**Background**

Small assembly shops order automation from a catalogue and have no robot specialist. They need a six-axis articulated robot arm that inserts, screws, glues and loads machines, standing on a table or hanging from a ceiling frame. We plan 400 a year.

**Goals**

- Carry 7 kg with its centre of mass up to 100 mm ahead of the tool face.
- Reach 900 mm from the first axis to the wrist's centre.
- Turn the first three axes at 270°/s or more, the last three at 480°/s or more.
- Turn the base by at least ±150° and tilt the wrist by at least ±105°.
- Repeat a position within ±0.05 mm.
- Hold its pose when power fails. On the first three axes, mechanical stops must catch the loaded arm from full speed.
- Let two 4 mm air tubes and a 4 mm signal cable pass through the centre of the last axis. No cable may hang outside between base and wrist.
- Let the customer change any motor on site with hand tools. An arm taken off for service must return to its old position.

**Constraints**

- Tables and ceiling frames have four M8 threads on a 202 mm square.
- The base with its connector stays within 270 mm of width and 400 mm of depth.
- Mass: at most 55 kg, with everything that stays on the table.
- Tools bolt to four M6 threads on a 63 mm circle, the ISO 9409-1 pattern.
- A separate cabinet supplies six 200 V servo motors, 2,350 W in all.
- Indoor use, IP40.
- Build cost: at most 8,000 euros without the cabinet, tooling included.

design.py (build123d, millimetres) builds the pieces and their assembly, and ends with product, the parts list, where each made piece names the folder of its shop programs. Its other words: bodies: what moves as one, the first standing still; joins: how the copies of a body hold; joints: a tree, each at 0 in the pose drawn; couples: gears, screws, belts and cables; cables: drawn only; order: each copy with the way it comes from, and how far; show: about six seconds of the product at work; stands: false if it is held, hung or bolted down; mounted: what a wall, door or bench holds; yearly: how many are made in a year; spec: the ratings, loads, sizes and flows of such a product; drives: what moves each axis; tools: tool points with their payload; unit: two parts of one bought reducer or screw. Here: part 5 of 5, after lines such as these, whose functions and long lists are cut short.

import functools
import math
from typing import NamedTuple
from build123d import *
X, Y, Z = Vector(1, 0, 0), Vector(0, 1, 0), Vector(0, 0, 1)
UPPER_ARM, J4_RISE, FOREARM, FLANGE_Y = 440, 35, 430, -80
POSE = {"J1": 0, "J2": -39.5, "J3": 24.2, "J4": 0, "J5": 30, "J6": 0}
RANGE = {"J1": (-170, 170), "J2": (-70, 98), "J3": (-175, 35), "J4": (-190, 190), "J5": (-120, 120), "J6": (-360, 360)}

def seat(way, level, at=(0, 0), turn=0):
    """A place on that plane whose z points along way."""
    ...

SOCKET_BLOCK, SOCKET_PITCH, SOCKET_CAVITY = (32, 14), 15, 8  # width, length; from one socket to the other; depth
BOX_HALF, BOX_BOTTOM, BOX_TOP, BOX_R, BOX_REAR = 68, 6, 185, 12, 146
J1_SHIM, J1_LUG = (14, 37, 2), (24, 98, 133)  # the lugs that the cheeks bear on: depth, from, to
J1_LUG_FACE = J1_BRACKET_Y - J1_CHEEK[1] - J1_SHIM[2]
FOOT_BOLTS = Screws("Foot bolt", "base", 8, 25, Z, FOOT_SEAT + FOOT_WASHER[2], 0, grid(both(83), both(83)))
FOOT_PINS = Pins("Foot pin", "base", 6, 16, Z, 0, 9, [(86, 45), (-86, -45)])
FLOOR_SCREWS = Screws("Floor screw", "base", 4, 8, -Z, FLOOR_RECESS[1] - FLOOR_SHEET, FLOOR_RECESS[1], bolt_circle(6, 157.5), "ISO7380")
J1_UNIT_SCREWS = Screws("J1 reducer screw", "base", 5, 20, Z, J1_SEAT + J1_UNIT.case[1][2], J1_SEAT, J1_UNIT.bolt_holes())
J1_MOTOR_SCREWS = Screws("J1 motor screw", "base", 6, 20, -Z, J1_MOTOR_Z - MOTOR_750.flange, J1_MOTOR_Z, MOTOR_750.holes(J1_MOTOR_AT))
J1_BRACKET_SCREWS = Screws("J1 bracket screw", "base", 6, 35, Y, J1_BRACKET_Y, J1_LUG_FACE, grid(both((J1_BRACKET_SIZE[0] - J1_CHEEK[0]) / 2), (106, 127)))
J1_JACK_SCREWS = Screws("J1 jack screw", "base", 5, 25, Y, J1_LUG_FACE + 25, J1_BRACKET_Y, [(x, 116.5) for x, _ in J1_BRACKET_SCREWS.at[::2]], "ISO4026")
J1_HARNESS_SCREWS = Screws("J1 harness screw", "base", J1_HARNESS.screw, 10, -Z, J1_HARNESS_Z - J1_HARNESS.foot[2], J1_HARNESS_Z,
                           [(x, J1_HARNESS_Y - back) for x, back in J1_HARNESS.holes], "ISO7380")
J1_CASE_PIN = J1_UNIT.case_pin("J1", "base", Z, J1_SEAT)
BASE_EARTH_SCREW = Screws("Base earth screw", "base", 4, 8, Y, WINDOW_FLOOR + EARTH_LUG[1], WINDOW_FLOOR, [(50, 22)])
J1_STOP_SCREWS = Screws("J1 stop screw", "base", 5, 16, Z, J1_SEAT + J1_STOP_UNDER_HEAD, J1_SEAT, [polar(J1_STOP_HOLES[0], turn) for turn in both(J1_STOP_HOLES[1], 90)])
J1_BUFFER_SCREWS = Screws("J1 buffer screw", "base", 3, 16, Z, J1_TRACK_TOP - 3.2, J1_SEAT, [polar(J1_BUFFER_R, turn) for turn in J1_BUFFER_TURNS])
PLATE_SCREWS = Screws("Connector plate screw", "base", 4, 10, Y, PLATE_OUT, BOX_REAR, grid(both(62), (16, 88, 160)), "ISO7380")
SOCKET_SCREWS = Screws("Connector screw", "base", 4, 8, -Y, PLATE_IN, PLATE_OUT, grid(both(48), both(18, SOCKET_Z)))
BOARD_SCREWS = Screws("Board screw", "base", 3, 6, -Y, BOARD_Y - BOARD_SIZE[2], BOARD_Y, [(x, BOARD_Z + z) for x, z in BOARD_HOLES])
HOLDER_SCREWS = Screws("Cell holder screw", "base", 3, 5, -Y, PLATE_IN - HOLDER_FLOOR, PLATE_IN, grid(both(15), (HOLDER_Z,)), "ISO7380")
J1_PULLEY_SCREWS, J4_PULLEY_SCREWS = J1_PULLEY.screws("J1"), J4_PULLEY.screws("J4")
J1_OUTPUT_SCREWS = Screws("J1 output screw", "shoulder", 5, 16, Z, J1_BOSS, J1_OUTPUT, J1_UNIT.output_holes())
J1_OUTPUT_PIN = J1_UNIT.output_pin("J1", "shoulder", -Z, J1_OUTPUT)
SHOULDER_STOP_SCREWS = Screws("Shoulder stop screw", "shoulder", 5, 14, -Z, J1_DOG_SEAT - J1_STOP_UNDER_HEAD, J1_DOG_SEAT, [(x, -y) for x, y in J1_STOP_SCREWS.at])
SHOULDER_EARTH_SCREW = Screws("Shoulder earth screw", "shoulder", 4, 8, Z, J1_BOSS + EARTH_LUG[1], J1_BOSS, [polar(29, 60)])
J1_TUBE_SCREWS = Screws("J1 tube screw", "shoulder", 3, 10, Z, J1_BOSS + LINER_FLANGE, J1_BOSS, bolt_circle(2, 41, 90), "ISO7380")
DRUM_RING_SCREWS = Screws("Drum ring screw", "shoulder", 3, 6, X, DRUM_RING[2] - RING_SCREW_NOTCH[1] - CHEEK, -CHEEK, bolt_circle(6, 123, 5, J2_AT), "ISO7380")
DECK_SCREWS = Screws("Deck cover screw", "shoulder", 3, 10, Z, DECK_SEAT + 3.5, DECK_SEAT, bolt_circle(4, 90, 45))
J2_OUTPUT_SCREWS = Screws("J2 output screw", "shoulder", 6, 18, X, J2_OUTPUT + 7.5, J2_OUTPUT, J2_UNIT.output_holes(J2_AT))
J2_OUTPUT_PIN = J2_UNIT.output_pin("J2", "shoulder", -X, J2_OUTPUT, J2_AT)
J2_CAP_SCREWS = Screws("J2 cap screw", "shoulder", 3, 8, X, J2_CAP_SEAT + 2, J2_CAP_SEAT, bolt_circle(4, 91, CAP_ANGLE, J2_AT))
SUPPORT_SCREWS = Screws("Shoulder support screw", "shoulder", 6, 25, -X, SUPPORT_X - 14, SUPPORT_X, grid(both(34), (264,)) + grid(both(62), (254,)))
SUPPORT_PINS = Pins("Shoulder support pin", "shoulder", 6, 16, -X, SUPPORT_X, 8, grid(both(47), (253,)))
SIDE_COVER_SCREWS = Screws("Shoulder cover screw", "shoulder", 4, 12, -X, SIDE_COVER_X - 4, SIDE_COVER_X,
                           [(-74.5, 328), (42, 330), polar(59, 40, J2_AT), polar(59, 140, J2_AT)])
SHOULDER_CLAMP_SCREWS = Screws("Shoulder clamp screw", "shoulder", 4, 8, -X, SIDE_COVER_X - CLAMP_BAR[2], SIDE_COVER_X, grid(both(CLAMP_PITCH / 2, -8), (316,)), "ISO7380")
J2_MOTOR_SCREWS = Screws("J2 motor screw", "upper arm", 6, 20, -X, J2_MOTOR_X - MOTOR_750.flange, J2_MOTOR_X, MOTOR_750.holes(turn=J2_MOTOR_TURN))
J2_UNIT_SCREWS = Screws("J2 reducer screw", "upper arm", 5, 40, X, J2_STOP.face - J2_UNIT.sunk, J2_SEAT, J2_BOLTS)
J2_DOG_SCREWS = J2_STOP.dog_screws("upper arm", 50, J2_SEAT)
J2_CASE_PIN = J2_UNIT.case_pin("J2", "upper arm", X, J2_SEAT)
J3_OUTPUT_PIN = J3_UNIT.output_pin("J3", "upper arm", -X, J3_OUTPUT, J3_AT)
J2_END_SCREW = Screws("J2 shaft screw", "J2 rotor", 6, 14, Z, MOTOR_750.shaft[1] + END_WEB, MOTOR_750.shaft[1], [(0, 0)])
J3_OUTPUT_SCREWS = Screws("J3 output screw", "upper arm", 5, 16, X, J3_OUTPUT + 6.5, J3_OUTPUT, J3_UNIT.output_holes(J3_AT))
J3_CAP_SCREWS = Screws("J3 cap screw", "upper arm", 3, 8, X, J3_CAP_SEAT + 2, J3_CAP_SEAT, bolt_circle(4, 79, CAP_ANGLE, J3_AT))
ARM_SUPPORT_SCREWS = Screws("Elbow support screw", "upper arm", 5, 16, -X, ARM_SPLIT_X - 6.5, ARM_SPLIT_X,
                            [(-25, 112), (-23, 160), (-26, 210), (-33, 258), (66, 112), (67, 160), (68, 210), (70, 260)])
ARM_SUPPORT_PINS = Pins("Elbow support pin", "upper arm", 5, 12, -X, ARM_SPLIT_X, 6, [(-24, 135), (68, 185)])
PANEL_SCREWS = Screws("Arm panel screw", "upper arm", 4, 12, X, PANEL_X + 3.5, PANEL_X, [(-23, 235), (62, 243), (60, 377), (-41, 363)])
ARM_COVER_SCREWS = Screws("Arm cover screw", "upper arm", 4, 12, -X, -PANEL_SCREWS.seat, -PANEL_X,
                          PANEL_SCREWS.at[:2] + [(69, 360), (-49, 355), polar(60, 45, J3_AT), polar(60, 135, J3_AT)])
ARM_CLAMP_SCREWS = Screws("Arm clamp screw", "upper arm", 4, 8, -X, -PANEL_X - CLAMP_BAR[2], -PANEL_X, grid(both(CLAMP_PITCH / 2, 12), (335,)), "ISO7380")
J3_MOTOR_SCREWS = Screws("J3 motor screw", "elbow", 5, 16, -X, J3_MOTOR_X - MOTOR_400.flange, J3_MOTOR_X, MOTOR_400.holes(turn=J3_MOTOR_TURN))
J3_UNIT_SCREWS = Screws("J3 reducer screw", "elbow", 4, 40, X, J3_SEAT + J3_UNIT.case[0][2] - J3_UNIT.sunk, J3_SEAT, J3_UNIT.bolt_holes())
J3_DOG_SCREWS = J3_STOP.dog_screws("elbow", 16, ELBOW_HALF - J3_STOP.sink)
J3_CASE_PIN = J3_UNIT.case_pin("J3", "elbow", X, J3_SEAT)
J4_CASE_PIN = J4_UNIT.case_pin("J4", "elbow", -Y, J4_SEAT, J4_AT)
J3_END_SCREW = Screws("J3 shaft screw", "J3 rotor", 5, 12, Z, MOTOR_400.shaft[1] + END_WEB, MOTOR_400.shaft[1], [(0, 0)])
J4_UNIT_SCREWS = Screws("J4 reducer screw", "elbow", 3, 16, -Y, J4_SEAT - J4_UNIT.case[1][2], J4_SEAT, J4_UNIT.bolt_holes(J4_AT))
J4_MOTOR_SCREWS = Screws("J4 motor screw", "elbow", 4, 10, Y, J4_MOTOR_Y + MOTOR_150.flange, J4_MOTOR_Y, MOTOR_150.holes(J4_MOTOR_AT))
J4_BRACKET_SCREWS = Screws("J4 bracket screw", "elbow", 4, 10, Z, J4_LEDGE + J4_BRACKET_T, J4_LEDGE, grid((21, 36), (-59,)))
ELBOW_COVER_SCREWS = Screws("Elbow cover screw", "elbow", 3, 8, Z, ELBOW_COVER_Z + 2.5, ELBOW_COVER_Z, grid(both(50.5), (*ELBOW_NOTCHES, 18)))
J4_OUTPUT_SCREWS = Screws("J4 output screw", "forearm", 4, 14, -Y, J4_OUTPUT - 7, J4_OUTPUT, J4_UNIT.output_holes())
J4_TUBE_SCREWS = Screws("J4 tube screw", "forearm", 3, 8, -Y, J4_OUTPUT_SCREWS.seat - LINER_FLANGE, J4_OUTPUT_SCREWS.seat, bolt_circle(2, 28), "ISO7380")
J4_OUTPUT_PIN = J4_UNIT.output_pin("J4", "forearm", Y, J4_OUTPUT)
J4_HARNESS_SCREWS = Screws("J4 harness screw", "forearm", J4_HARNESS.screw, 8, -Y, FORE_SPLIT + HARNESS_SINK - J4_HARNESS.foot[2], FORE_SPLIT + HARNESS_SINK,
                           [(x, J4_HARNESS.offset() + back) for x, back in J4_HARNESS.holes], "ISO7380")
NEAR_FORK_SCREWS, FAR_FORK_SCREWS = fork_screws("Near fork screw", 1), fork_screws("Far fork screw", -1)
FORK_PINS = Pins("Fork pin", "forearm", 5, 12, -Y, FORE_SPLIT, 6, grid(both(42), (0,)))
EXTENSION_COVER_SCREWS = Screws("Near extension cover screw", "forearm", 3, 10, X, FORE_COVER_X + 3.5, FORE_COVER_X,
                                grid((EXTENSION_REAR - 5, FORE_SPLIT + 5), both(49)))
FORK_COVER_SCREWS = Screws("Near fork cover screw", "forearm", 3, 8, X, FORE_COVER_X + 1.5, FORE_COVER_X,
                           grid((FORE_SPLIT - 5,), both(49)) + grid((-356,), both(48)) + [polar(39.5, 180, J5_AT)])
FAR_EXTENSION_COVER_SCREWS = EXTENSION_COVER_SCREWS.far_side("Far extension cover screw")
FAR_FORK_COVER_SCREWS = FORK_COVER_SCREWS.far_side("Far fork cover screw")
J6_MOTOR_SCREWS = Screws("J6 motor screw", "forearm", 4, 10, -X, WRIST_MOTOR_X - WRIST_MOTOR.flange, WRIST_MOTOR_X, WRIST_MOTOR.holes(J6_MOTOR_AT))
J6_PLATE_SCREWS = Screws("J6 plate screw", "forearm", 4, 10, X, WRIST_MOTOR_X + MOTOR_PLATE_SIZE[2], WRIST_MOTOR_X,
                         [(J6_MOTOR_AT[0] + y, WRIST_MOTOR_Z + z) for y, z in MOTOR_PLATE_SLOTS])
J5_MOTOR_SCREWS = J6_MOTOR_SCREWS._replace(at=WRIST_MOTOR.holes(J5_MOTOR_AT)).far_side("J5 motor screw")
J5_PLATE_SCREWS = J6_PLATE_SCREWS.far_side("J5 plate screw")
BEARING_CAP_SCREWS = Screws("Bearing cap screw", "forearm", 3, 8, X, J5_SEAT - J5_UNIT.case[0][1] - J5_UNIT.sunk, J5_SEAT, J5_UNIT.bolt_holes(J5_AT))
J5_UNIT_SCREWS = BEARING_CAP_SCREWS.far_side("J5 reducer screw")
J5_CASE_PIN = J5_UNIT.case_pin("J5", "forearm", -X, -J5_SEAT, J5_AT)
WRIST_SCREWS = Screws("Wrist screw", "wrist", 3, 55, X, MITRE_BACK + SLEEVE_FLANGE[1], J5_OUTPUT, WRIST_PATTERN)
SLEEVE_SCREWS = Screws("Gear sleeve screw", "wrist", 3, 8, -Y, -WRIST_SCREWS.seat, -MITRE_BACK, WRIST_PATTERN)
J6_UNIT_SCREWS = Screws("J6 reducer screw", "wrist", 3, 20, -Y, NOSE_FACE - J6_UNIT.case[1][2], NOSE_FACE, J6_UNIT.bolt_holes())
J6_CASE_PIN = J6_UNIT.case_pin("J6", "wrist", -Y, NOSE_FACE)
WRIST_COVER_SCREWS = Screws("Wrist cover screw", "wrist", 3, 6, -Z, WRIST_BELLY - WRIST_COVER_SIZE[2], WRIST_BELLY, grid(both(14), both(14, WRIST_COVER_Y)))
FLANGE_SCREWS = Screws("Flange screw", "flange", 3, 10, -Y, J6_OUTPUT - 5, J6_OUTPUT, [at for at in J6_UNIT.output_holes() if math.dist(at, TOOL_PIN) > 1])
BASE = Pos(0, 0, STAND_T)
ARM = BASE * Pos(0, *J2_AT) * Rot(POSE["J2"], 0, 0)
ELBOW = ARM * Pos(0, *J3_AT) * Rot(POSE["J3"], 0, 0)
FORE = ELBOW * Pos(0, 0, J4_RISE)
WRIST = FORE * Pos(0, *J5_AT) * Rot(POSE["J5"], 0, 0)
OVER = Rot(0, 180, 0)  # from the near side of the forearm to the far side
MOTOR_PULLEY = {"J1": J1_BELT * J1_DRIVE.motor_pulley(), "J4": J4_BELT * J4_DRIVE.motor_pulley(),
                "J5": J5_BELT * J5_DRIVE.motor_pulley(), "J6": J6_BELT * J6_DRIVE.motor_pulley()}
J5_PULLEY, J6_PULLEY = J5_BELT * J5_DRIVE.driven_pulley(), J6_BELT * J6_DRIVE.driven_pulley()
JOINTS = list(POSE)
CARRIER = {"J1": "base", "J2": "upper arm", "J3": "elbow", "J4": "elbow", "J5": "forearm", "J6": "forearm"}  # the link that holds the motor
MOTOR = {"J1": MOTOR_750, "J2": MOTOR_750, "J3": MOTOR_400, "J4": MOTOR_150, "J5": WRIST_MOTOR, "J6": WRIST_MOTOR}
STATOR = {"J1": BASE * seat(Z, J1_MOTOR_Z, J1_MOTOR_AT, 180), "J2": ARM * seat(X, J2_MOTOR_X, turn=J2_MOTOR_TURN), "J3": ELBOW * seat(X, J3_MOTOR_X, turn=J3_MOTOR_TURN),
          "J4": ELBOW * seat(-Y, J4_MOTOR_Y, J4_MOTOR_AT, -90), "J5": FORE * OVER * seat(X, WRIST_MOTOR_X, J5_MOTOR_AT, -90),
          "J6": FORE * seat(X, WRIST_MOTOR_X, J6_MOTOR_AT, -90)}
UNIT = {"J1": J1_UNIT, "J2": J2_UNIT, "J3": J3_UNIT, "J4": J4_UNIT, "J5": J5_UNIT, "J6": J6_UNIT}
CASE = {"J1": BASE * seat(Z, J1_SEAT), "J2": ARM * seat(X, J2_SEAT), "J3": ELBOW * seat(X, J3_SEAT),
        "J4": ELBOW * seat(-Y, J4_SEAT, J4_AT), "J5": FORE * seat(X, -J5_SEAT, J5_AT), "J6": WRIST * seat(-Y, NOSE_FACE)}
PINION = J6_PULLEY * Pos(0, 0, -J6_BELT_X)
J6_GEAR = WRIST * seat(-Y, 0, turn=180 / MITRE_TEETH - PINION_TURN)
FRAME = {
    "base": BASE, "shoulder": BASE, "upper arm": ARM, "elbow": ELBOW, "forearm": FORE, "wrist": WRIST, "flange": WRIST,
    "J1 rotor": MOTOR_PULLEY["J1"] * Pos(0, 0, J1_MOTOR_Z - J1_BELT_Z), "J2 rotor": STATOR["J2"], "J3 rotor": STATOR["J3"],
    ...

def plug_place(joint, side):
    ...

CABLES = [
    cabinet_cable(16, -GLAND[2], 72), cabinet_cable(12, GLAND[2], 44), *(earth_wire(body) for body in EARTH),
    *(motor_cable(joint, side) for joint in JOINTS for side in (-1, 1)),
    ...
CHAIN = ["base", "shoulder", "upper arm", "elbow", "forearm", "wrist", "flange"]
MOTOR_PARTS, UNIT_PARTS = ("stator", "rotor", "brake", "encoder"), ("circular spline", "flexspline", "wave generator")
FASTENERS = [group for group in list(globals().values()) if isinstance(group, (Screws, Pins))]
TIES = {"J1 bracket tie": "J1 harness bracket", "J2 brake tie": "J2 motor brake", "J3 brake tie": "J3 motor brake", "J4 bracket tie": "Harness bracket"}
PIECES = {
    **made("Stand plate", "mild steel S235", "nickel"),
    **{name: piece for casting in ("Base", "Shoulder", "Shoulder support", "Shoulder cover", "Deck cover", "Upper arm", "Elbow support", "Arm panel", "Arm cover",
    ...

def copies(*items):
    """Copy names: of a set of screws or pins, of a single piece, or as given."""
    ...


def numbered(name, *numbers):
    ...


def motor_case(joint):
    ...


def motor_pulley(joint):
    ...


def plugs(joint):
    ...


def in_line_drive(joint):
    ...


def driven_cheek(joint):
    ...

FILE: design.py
MEMBERS = {
    "base": ["Stand plate", "Base"],
    "shoulder": ["Shoulder", "Shoulder support", "Shoulder cover", "Deck cover", "Labyrinth ring", "J1 cable tube", "J1 flexspline", "J1 stop block-2",
                 "Drum ring", "Breather-1", "Breather-2", "Cable clamp-1", "Clamp tie-1", "Earth lug-2", *driven_cheek("J2")],
    "upper arm": ["Upper arm", "Elbow support", "Arm panel", "Arm cover", "Cable clamp-2", "Clamp tie-2", *in_line_drive("J2"), *driven_cheek("J3")],
    "elbow": ["Elbow housing", "Elbow cover", *in_line_drive("J3"), *motor_case("J4"), "J4 motor bracket", "J4 belt", "J4 circular spline"],
    "forearm": ["Forearm extension", "Forearm fork", "J4 flexspline", "J4 cable tube", "Tool socket", *motor_case("J5"), *motor_case("J6"), "J5 belt", "J6 belt",
                "J5 circular spline", "Bearing cap", "J5 bearing outer ring", "Harness bracket", "J4 bracket tie",
                *(copy for name in ("Extension cover", "Fork cover", "Blanking plug", "Gauge plug", "Motor plate", "Air fitting") for copy in numbered(name, 1, 2))],
    "wrist": ["Wrist body", "Wrist cover", "J5 flexspline", "J5 bearing inner ring", "J6 circular spline", "J6 reducer O-ring", *numbered("Gear bearing outer ring", 1, 2, 3, 4),
              "Pinion seal", "Tube seal", "Wrist filler plug", *(copy for name in ("Dust ring", "Gear sleeve", "Bearing spacer") for copy in numbered(name, 1, 2))],
    "flange": ["Tool flange", "J6 flexspline", "J6 output O-ring", "J6 tube"],
    "J1 input": ["J1 wave generator", "J1 pulley"], "J1 rotor": motor_pulley("J1"),
    "J2 rotor": ["J2 motor rotor", "J2 wave generator"], "J3 rotor": ["J3 motor rotor", "J3 wave generator"],
    "J4 input": ["J4 wave generator", "J4 pulley"], "J4 rotor": motor_pulley("J4"),
    "J5 input": ["J5 wave generator", "J5 pulley", "J5 pulley screw"], "J5 rotor": motor_pulley("J5"),
    "J6 input": ["J6 input shaft", "J6 wave generator", "J6 circlip", "Mitre gear-2", "Mitre gear screw-2", *numbered("Gear bearing inner ring", 3, 4)],
    "J6 pinion": ["Pinion shaft", "J6 pulley", "J6 pulley screw", "Mitre gear-1", "Mitre gear screw-1", *numbered("Gear bearing inner ring", 1, 2)],
    "J6 rotor": motor_pulley("J6")}


def hinge(name, on, moves, place):
    return {"name": name, "type": "hinge", "on": on, "moves": moves, "at": list(place.position), "axis": list(Plane(place).z_dir)}


def put(frame, way, travel, *items):
    return {"put": copies(*items), "from": list(Plane(frame * seat(way, 0)).z_dir), "travel": travel}


def drive_in(group, travel=None):
    return put(group.frame(), group.way, travel or group.length + 10, group)


def group(name, first, *steps):
    return {"group": name, "steps": [{"put": copies(*first)}, *steps]}


def whole(joint, what):
    return [f"{joint} motor {part}" for part in MOTOR_PARTS] if what == "motor" else [f"{joint} {part}" for part in UNIT_PARTS]


def fit_pulley(place, name, reach=30):
    return [put(place, Z, 30, name), put(place, X, reach, name + " screw")]


def fit_belt(joint):
    """The belts are endless. Each is hung on its motor's pulley, and slides over the open end of the other pulley with the motor slid in"""
    return {"put": [f"{joint} belt-1"], "in_place": "wound"}


def take(frame, way, travel, name):
    return {**put(frame, way, travel), "put": ["@" + name]}


def fit_j1_shim(k):
    """It comes in under its cheek, and slides up over the loosened screws."""
    return {"put": [f"J1 belt shim-{k}"], "path": [[0, 0, -J1_SHIM[1]], [0, BOX_REAR - J1_LUG_FACE + 5, 0]]}


def plug_in(joint):
    return put(plug_place(joint, 1), Z, SOCKET_CAVITY + 2, *plugs(joint))


def tie(name):
    return {"put": copies(name), "in_place": "tied"}


def fit_in_line_drive(joint, frame, motor_screws, pin, unit_screws, end_screw, dog_screws):
    return [put(frame, -X, 20, f"{joint} bearing outer ring", f"{joint} bearing inner ring"), drive_in(pin, 45),
            group(f"{joint} motor", whole(joint, "motor"), put(frame, X, 40, f"{joint} motor O-ring")), take(frame, -X, 180, f"{joint} motor"), drive_in(motor_screws, 150),
            group(f"{joint} reducer", whole(joint, "reducer"), put(frame, -X, 10, f"{joint} reducer O-ring"), put(frame, X, 10, f"{joint} output O-ring")),
            take(frame, X, 50, f"{joint} reducer"), drive_in(unit_screws), drive_in(end_screw, 40), put(frame, X, 30, f"{joint} dog"), drive_in(dog_screws)]


def fit_cheek(joint, frame, pin):
    return [put(frame, -X, 35, *numbered(f"{joint} stop buffer", 1, 2)), drive_in(pin, 35)]


def close_cheek(joint, frame, output_screws, cap_screws):
    return [drive_in(output_screws, 40), put(frame, X, 20, f"{joint} cap O-ring"), put(frame, X, 20, f"{joint} cap"), drive_in(cap_screws),
            put(frame, X, 15, f"{joint} filler plug")]


def gear_cartridge(name, k, place, shaft, *last):
    inner, outer = ([f"Gear bearing {ring} ring-{n}" for ring in ("outer", "inner")] for n in (2 * k - 1, 2 * k))
    return group(name, [f"Gear sleeve-{k}"], put(place, -Z, 25, *outer), put(place, -Z, 20, f"Bearing spacer-{k}"), put(place, -Z, 15, *inner),
                 put(place, Z, 40, shaft), put(place, -Z, 20, f"Mitre gear-{k}"), put(place, X, 25, f"Mitre gear screw-{k}"), *last)


def fit_wrist_motor(joint, side, plate, motor_screws, plate_screws):
    return [group(f"{joint} motor", whole(joint, "motor"), put(side, X, 35, plate), drive_in(motor_screws, 90), *fit_pulley(MOTOR_PULLEY[joint], f"{joint} motor pulley")),
            take(side, X, 120, f"{joint} motor"), drive_in(plate_screws, 35)]


ORDER = [
    {"put": ["Stand plate-1"]}, drive_in(FOOT_PINS),
    # The J1 belt is laid on, and the harness plugged and tied, through the open floor of the base. Each link is then threaded over the harness.
    group("base", ["Base"], drive_in(J1_CASE_PIN, 30),
          group("J1 reducer", whole("J1", "reducer"), put(BASE, -Z, 15, "J1 pulley"), drive_in(J1_PULLEY_SCREWS)), take(BASE, Z, 100, "J1 reducer"), drive_in(J1_UNIT_SCREWS),
          put(BASE, -X, 65, *numbered("J1 oil pipe", 1, 2)), put(BASE, -X, 15, *numbered("J1 oil plug", 1, 2)),
          group("J1 motor", whole("J1", "motor"), put(BASE, Z, 75, "J1 motor bracket"), drive_in(J1_MOTOR_SCREWS, 125), *fit_pulley(MOTOR_PULLEY["J1"], "J1 motor pulley")),
          take(BASE, Y, 170, "J1 motor"), drive_in(J1_BRACKET_SCREWS, 65), fit_belt("J1"), drive_in(J1_JACK_SCREWS, 55), fit_j1_shim(1), fit_j1_shim(2),
          put(BASE, -Z, 60, "J1 harness bracket"), drive_in(J1_HARNESS_SCREWS, 25),
          plug_in("J1"), tie("J1 bracket tie"), put(BASE, -Z, 15, "Floor cover"), drive_in(FLOOR_SCREWS)),
    take(BASE, Z, 30, "base"), put(BASE, Z, 30, *numbered("Foot washer", 1, 2, 3, 4)), drive_in(FOOT_BOLTS),
    put(BASE, Z, 30, *numbered("J1 stop buffer", 1, 2)), drive_in(J1_BUFFER_SCREWS, 35), put(BASE, Z, 30, "J1 stop block-1"), drive_in(J1_STOP_SCREWS, 45),

    group("shoulder", ["Shoulder"], put(BASE, -Z, 20, "Labyrinth ring"), put(BASE, -Z, 20, "J1 stop block-2"), drive_in(SHOULDER_STOP_SCREWS), drive_in(J1_OUTPUT_PIN),
          put(BASE, Z, 145, "J1 cable tube"), drive_in(J1_TUBE_SCREWS, 50), drive_in(SUPPORT_PINS), *fit_cheek("J2", BASE, J2_OUTPUT_PIN)),
    take(BASE, Z, 100, "shoulder"), drive_in(J1_OUTPUT_SCREWS, 60), put(BASE, Z, 60, "Breather-1"),
    put(BASE, Y, 30, "Earth lug-1"), drive_in(BASE_EARTH_SCREW, 25), put(BASE, Z, 45, "Earth lug-2"), drive_in(SHOULDER_EARTH_SCREW, 45),
    put(BASE, Z, 20, "Deck cover"), drive_in(DECK_SCREWS),
    group("upper arm", ["Upper arm"], *fit_in_line_drive("J2", ARM, J2_MOTOR_SCREWS, J2_CASE_PIN, J2_UNIT_SCREWS, J2_END_SCREW, J2_DOG_SCREWS),
          drive_in(ARM_SUPPORT_PINS), *fit_cheek("J3", ARM, J3_OUTPUT_PIN)),
    take(BASE, -X, 230, "upper arm"), *close_cheek("J2", BASE, J2_OUTPUT_SCREWS, J2_CAP_SCREWS), put(BASE, Z, 15, "Breather-2"), plug_in("J2"), tie("J2 brake tie"),
    group("shoulder support", ["Shoulder support"], put(BASE, X, 25, "Drum ring"), drive_in(DRUM_RING_SCREWS, 30)),
    take(BASE, -X, 60, "shoulder support"), drive_in(SUPPORT_SCREWS, 70), put(BASE, -X, 20, "Cable clamp-1"), drive_in(SHOULDER_CLAMP_SCREWS), tie("Clamp tie-1"),

    group("elbow", ["Elbow housing"], *fit_in_line_drive("J3", ELBOW, J3_MOTOR_SCREWS, J3_CASE_PIN, J3_UNIT_SCREWS, J3_END_SCREW, J3_DOG_SCREWS), drive_in(J4_CASE_PIN, 25),
          # The J4 motor goes in first, with the belt hanging on its pulley; the reducer's pulley then slides into the loop.
          group("J4 motor", whole("J4", "motor"), put(ELBOW, -Y, 60, "J4 motor bracket"), drive_in(J4_MOTOR_SCREWS, 100), *fit_pulley(MOTOR_PULLEY["J4"], "J4 motor pulley")),
          take(ELBOW, Z, 65, "J4 motor"), drive_in(J4_BRACKET_SCREWS), fit_belt("J4"),
          group("J4 reducer", whole("J4", "reducer"), put(ELBOW, Y, 15, "J4 pulley"), drive_in(J4_PULLEY_SCREWS)), take(ELBOW, -Y, 80, "J4 reducer"), drive_in(J4_UNIT_SCREWS)),
    take(ARM, -X, 180, "elbow"), *close_cheek("J3", ARM, J3_OUTPUT_SCREWS, J3_CAP_SCREWS), plug_in("J3"), plug_in("J4"), tie("J3 brake tie"),
    put(ARM, -X, 50, "Elbow support"), drive_in(ARM_SUPPORT_SCREWS, 50), put(ARM, -X, 20, "Cable clamp-2"), drive_in(ARM_CLAMP_SCREWS), tie("Clamp tie-2"),

    group("extension", ["Forearm extension"], put(FORE, -Y, 160, "J4 cable tube"), drive_in(J4_TUBE_SCREWS, 90), drive_in(FORK_PINS), drive_in(J4_OUTPUT_PIN)),
    take(FORE, -Y, 80, "extension"), drive_in(J4_OUTPUT_SCREWS, 100), put(FORE, -Y, 30, "Harness bracket"), drive_in(J4_HARNESS_SCREWS), tie("J4 bracket tie"),
    group("fork", ["Forearm fork"], put(FORE, -Y, 150, "Air fitting-1", "Air fitting-2", "Tool socket"), drive_in(J5_CASE_PIN)),
    take(FORE, -Y, 20, "fork"), drive_in(NEAR_FORK_SCREWS, 65), drive_in(FAR_FORK_SCREWS, 65),
    group("wrist", ["Wrist body"], put(WRIST, X, 25, "Dust ring-1"), put(WRIST, -X, 25, "Dust ring-2"), put(WRIST, Y, 15, "Tube seal"), drive_in(J6_CASE_PIN),
          gear_cartridge("J6 input", 2, J6_GEAR, "J6 input shaft"), take(WRIST, -Y, 55, "J6 input"), drive_in(SLEEVE_SCREWS, 45),
          group("J6 reducer", whole("J6", "reducer"), put(WRIST, Y, 20, "J6 reducer O-ring"), put(WRIST, -Y, 10, "J6 output O-ring")),
          take(WRIST, -Y, 25, "J6 reducer"), drive_in(J6_UNIT_SCREWS), put(WRIST, -Y, 20, "J6 circlip"),
          group("flange", ["Tool flange"], put(WRIST, -Y, 120, "J6 tube")), take(WRIST, -Y, 115, "flange"), drive_in(FLANGE_SCREWS),
          put(WRIST, -Z, 15, "Wrist filler plug"), put(WRIST, -Z, 20, "Wrist cover"), drive_in(WRIST_COVER_SCREWS)),
    take(WRIST, -Y, 100, "wrist"), put(FORE, -X, 40, *whole("J5", "reducer")), drive_in(J5_UNIT_SCREWS),
    gear_cartridge("pinion", 1, PINION, "Pinion shaft", put(PINION, Z, 15, "Pinion seal")), take(FORE, X, 50, "pinion"), drive_in(WRIST_SCREWS, 85),
    group("bearing cap", ["Bearing cap"], put(FORE, -X, 15, "J5 bearing outer ring", "J5 bearing inner ring")), take(FORE, X, 30, "bearing cap"), drive_in(BEARING_CAP_SCREWS),
    *fit_pulley(J5_PULLEY, "J5 pulley", 15), *fit_pulley(J6_PULLEY, "J6 pulley", 15),
    *fit_wrist_motor("J6", FORE, "Motor plate-1", J6_MOTOR_SCREWS, J6_PLATE_SCREWS), *fit_wrist_motor("J5", FORE * OVER, "Motor plate-2", J5_MOTOR_SCREWS, J5_PLATE_SCREWS),
    fit_belt("J5"), fit_belt("J6"), plug_in("J5"), plug_in("J6"),

    group("connector plate", ["Connector plate"], put(BASE, Y, 15, *numbered("Standoff", 1, 2, 3, 4)),
          put(BASE, Y, 20, *numbered("Air inlet", 1, 2)), put(BASE, -Y, 15, *numbered("Air inlet nut", 1, 2)),
          put(BASE, Y, 20, "Connector socket", "Connector latch", "Connector hood"), drive_in(SOCKET_SCREWS), put(BASE, -Y, 15, "Encoder board"), drive_in(BOARD_SCREWS),
          put(BASE, -Y, 15, "Cell holder"), drive_in(HOLDER_SCREWS, 20), put(BASE, -Y, 20, "Backup cell-1", "Backup cell-2")),
    put(BASE, Y, 15, "Gasket"), take(BASE, Y, 30, "connector plate"), drive_in(PLATE_SCREWS),
    put(BASE, -X, 30, "Shoulder cover"), drive_in(SIDE_COVER_SCREWS, 35), put(ARM, -X, 30, "Arm cover"), drive_in(ARM_COVER_SCREWS, 35),
    put(ARM, X, 30, "Arm panel"), drive_in(PANEL_SCREWS, 35), put(ELBOW, Z, 30, "Elbow cover"), drive_in(ELBOW_COVER_SCREWS),
    *(step for k, side in ((1, FORE), (2, FORE * OVER)) for step in (
        put(side, X, 20, f"Extension cover-{k}"), put(side, X, 20, f"Fork cover-{k}"), put(side, X, 15, f"Blanking plug-{k}", f"Gauge plug-{k}"))),

    *(drive_in(screws) for screws in (EXTENSION_COVER_SCREWS, FAR_EXTENSION_COVER_SCREWS, FORK_COVER_SCREWS, FAR_FORK_COVER_SCREWS))]

AXES = {"J1": CASE["J1"], "J2": CASE["J2"], "J3": CASE["J3"], "J4": CASE["J4"], "J5": CASE["J5"], "J6": CASE["J6"]}
# Each rating is within the reducer's, and within the motor's torque through the gearing at 75% (J1, 70%; J4 with its seals, 60%; J5 and J6, 65%).
RATINGS = {"J1": (118, 304, 370), "J2": (178, 433, 310), "J3": (76, 178, 410), "J4": (16.6, 50, 550), "J5": (16.6, 44, 550), "J6": (9.4, 22, 820)}  # N m, N m, deg/s
PIN_HOSTS = {"Stand plate": [FOOT_PINS], "Base": [J1_CASE_PIN], "Shoulder": [J1_OUTPUT_PIN, SUPPORT_PINS, J2_OUTPUT_PIN],
             "Upper arm": [J2_CASE_PIN, ARM_SUPPORT_PINS, J3_OUTPUT_PIN], "Elbow housing": [J3_CASE_PIN, J4_CASE_PIN],
             "Forearm extension": [J4_OUTPUT_PIN, FORK_PINS], "Forearm fork": [J5_CASE_PIN], "Wrist body": [J6_CASE_PIN]}
# Glue is retaining compound. The standoffs are clinched
SEATED = [("Labyrinth ring", "Shoulder", "glue"), ("J6 tube", "Tool flange", "glue"),
          *((f"{joint} stop buffer-{k}", host, "press") for joint, host in (("J2", "Shoulder"), ("J3", "Upper arm")) for k in (1, 2)),
          ("J2 bearing outer ring", "Upper arm", "glue"), ("J3 bearing outer ring", "Elbow housing", "glue"), ("J5 bearing outer ring", "Bearing cap", "glue"),
          *((f"Gear bearing outer ring-{k}", f"Gear sleeve-{(k + 1) // 2}", "glue") for k in (1, 2, 3, 4)),
          ("Pinion seal", "Gear sleeve-1", "press"), ("Tube seal", "Wrist body", "press"), ("J6 circlip", "J6 input shaft", "snap"),
          *((f"Dust ring-{k}", "Wrist body", "press") for k in (1, 2)), *((f"{plug} plug-{k}", f"Fork cover-{k}", "press") for plug in ("Blanking", "Gauge") for k in (1, 2)),
          *((f"Standoff-{k}", "Connector plate", "press") for k in (1, 2, 3, 4)), *((f"Backup cell-{k}", "Cell holder", "snap") for k in (1, 2)),
          *((plug, f"{joint} motor brake", "snap") for joint in JOINTS for plug in plugs(joint)), *((name, host, "tie") for name, host in TIES.items()),
          *((pin, host, "press") for host, pins in PIN_HOSTS.items() for pin in copies(*pins))]

product = {
    "name": "Six-axis articulated robot arm, 7 kg payload, 900 mm reach",
    "yearly": 400,
    "pieces": PIECES,
    "bodies": {body: copies(*names, *(group for group in FASTENERS if group.body == body)) for body, names in MEMBERS.items()},
    "joins": [[*copies(a, b), how] for a, b, how in SEATED],
    "joints": [
        *({**hinge(joint, CHAIN[k], CHAIN[k + 1], AXES[joint]), "range": [end - POSE[joint] for end in RANGE[joint]]} for k, joint in enumerate(JOINTS)),
        *(hinge(f"{joint} rotor", CARRIER[joint], f"{joint} rotor", STATOR[joint]) for joint in JOINTS),
        *(hinge(body, on, body, FRAME[body]) for body, on in (("J1 input", "base"), ("J4 input", "elbow"), ("J5 input", "forearm"), ("J6 input", "wrist"), ("J6 pinion", "wrist")))],
    "couples": [
        *({"follows": f"{joint} input", "drive": joint, "ratio": -UNIT[joint].ratio, "between": copies(f"{joint} wave generator", f"{joint} flexspline"), "unit": True}
          for joint in ("J1", "J4", "J5", "J6")),
        # At J2 and J3 the case turns with the link, and the flexspline stands.
        *({"follows": f"{joint} rotor", "drive": joint, "ratio": UNIT[joint].ratio, "between": copies(f"{joint} wave generator", f"{joint} flexspline"), "unit": True}
          for joint in ("J2", "J3")),
        {"follows": "J6 pinion", "drive": "J6 input", "ratio": -1, "between": ["Mitre gear-1", "Mitre gear-2"]},
        *({"follows": f"{joint} rotor", "drive": drive, "between": copies(f"{joint} motor pulley", f"{joint} pulley"), "belt": f"{joint} belt-1"}
          for joint, drive in (("J1", "J1 input"), ("J4", "J4 input"), ("J5", "J5 input"), ("J6", "J6 pinion")))],
    "drives": [{"joint": joint, "by": copies(f"{joint} motor stator", f"{joint} motor rotor"), "rated": rated, "peak": peak, "speed": speed, "brake": True,
                **({"with": "J5"} if joint == "J6" else {})} for joint, (rated, peak, speed) in RATINGS.items()],
    "tools": [{"on": "Tool flange-1", "at": list((WRIST * Pos(0, FLANGE_Y, 0)).position), "payload_kg": 7}],
    "cables": CABLES,
    "order": ORDER,
    "show": [{"move": {"J1": -40, "J2": 60, "J3": -5, "J5": 20}, "seconds": 1.2},
             {"move": {"J2": 85, "J3": -10, "J5": 1, "J6": 90}, "seconds": 0.7},
             {"move": {"J2": 45, "J3": -30, "J5": 40}, "seconds": 0.7},
             {"move": {"J1": 75, "J2": 55, "J3": -15, "J4": 95, "J5": -75, "J6": -90}, "seconds": 1.5},
             {"move": {"J2": 70, "J3": -35, "J6": 290}, "seconds": 1},
             {"move": dict.fromkeys(JOINTS, 0), "seconds": 1.4}],
    "stands": False, "mounted": ["Stand plate-1"],
    "spec": {"grams": 38000 + 8000, "volts": 200, "watts": sum(motor.watts for motor in MOTOR.values()), "ip": 40}}
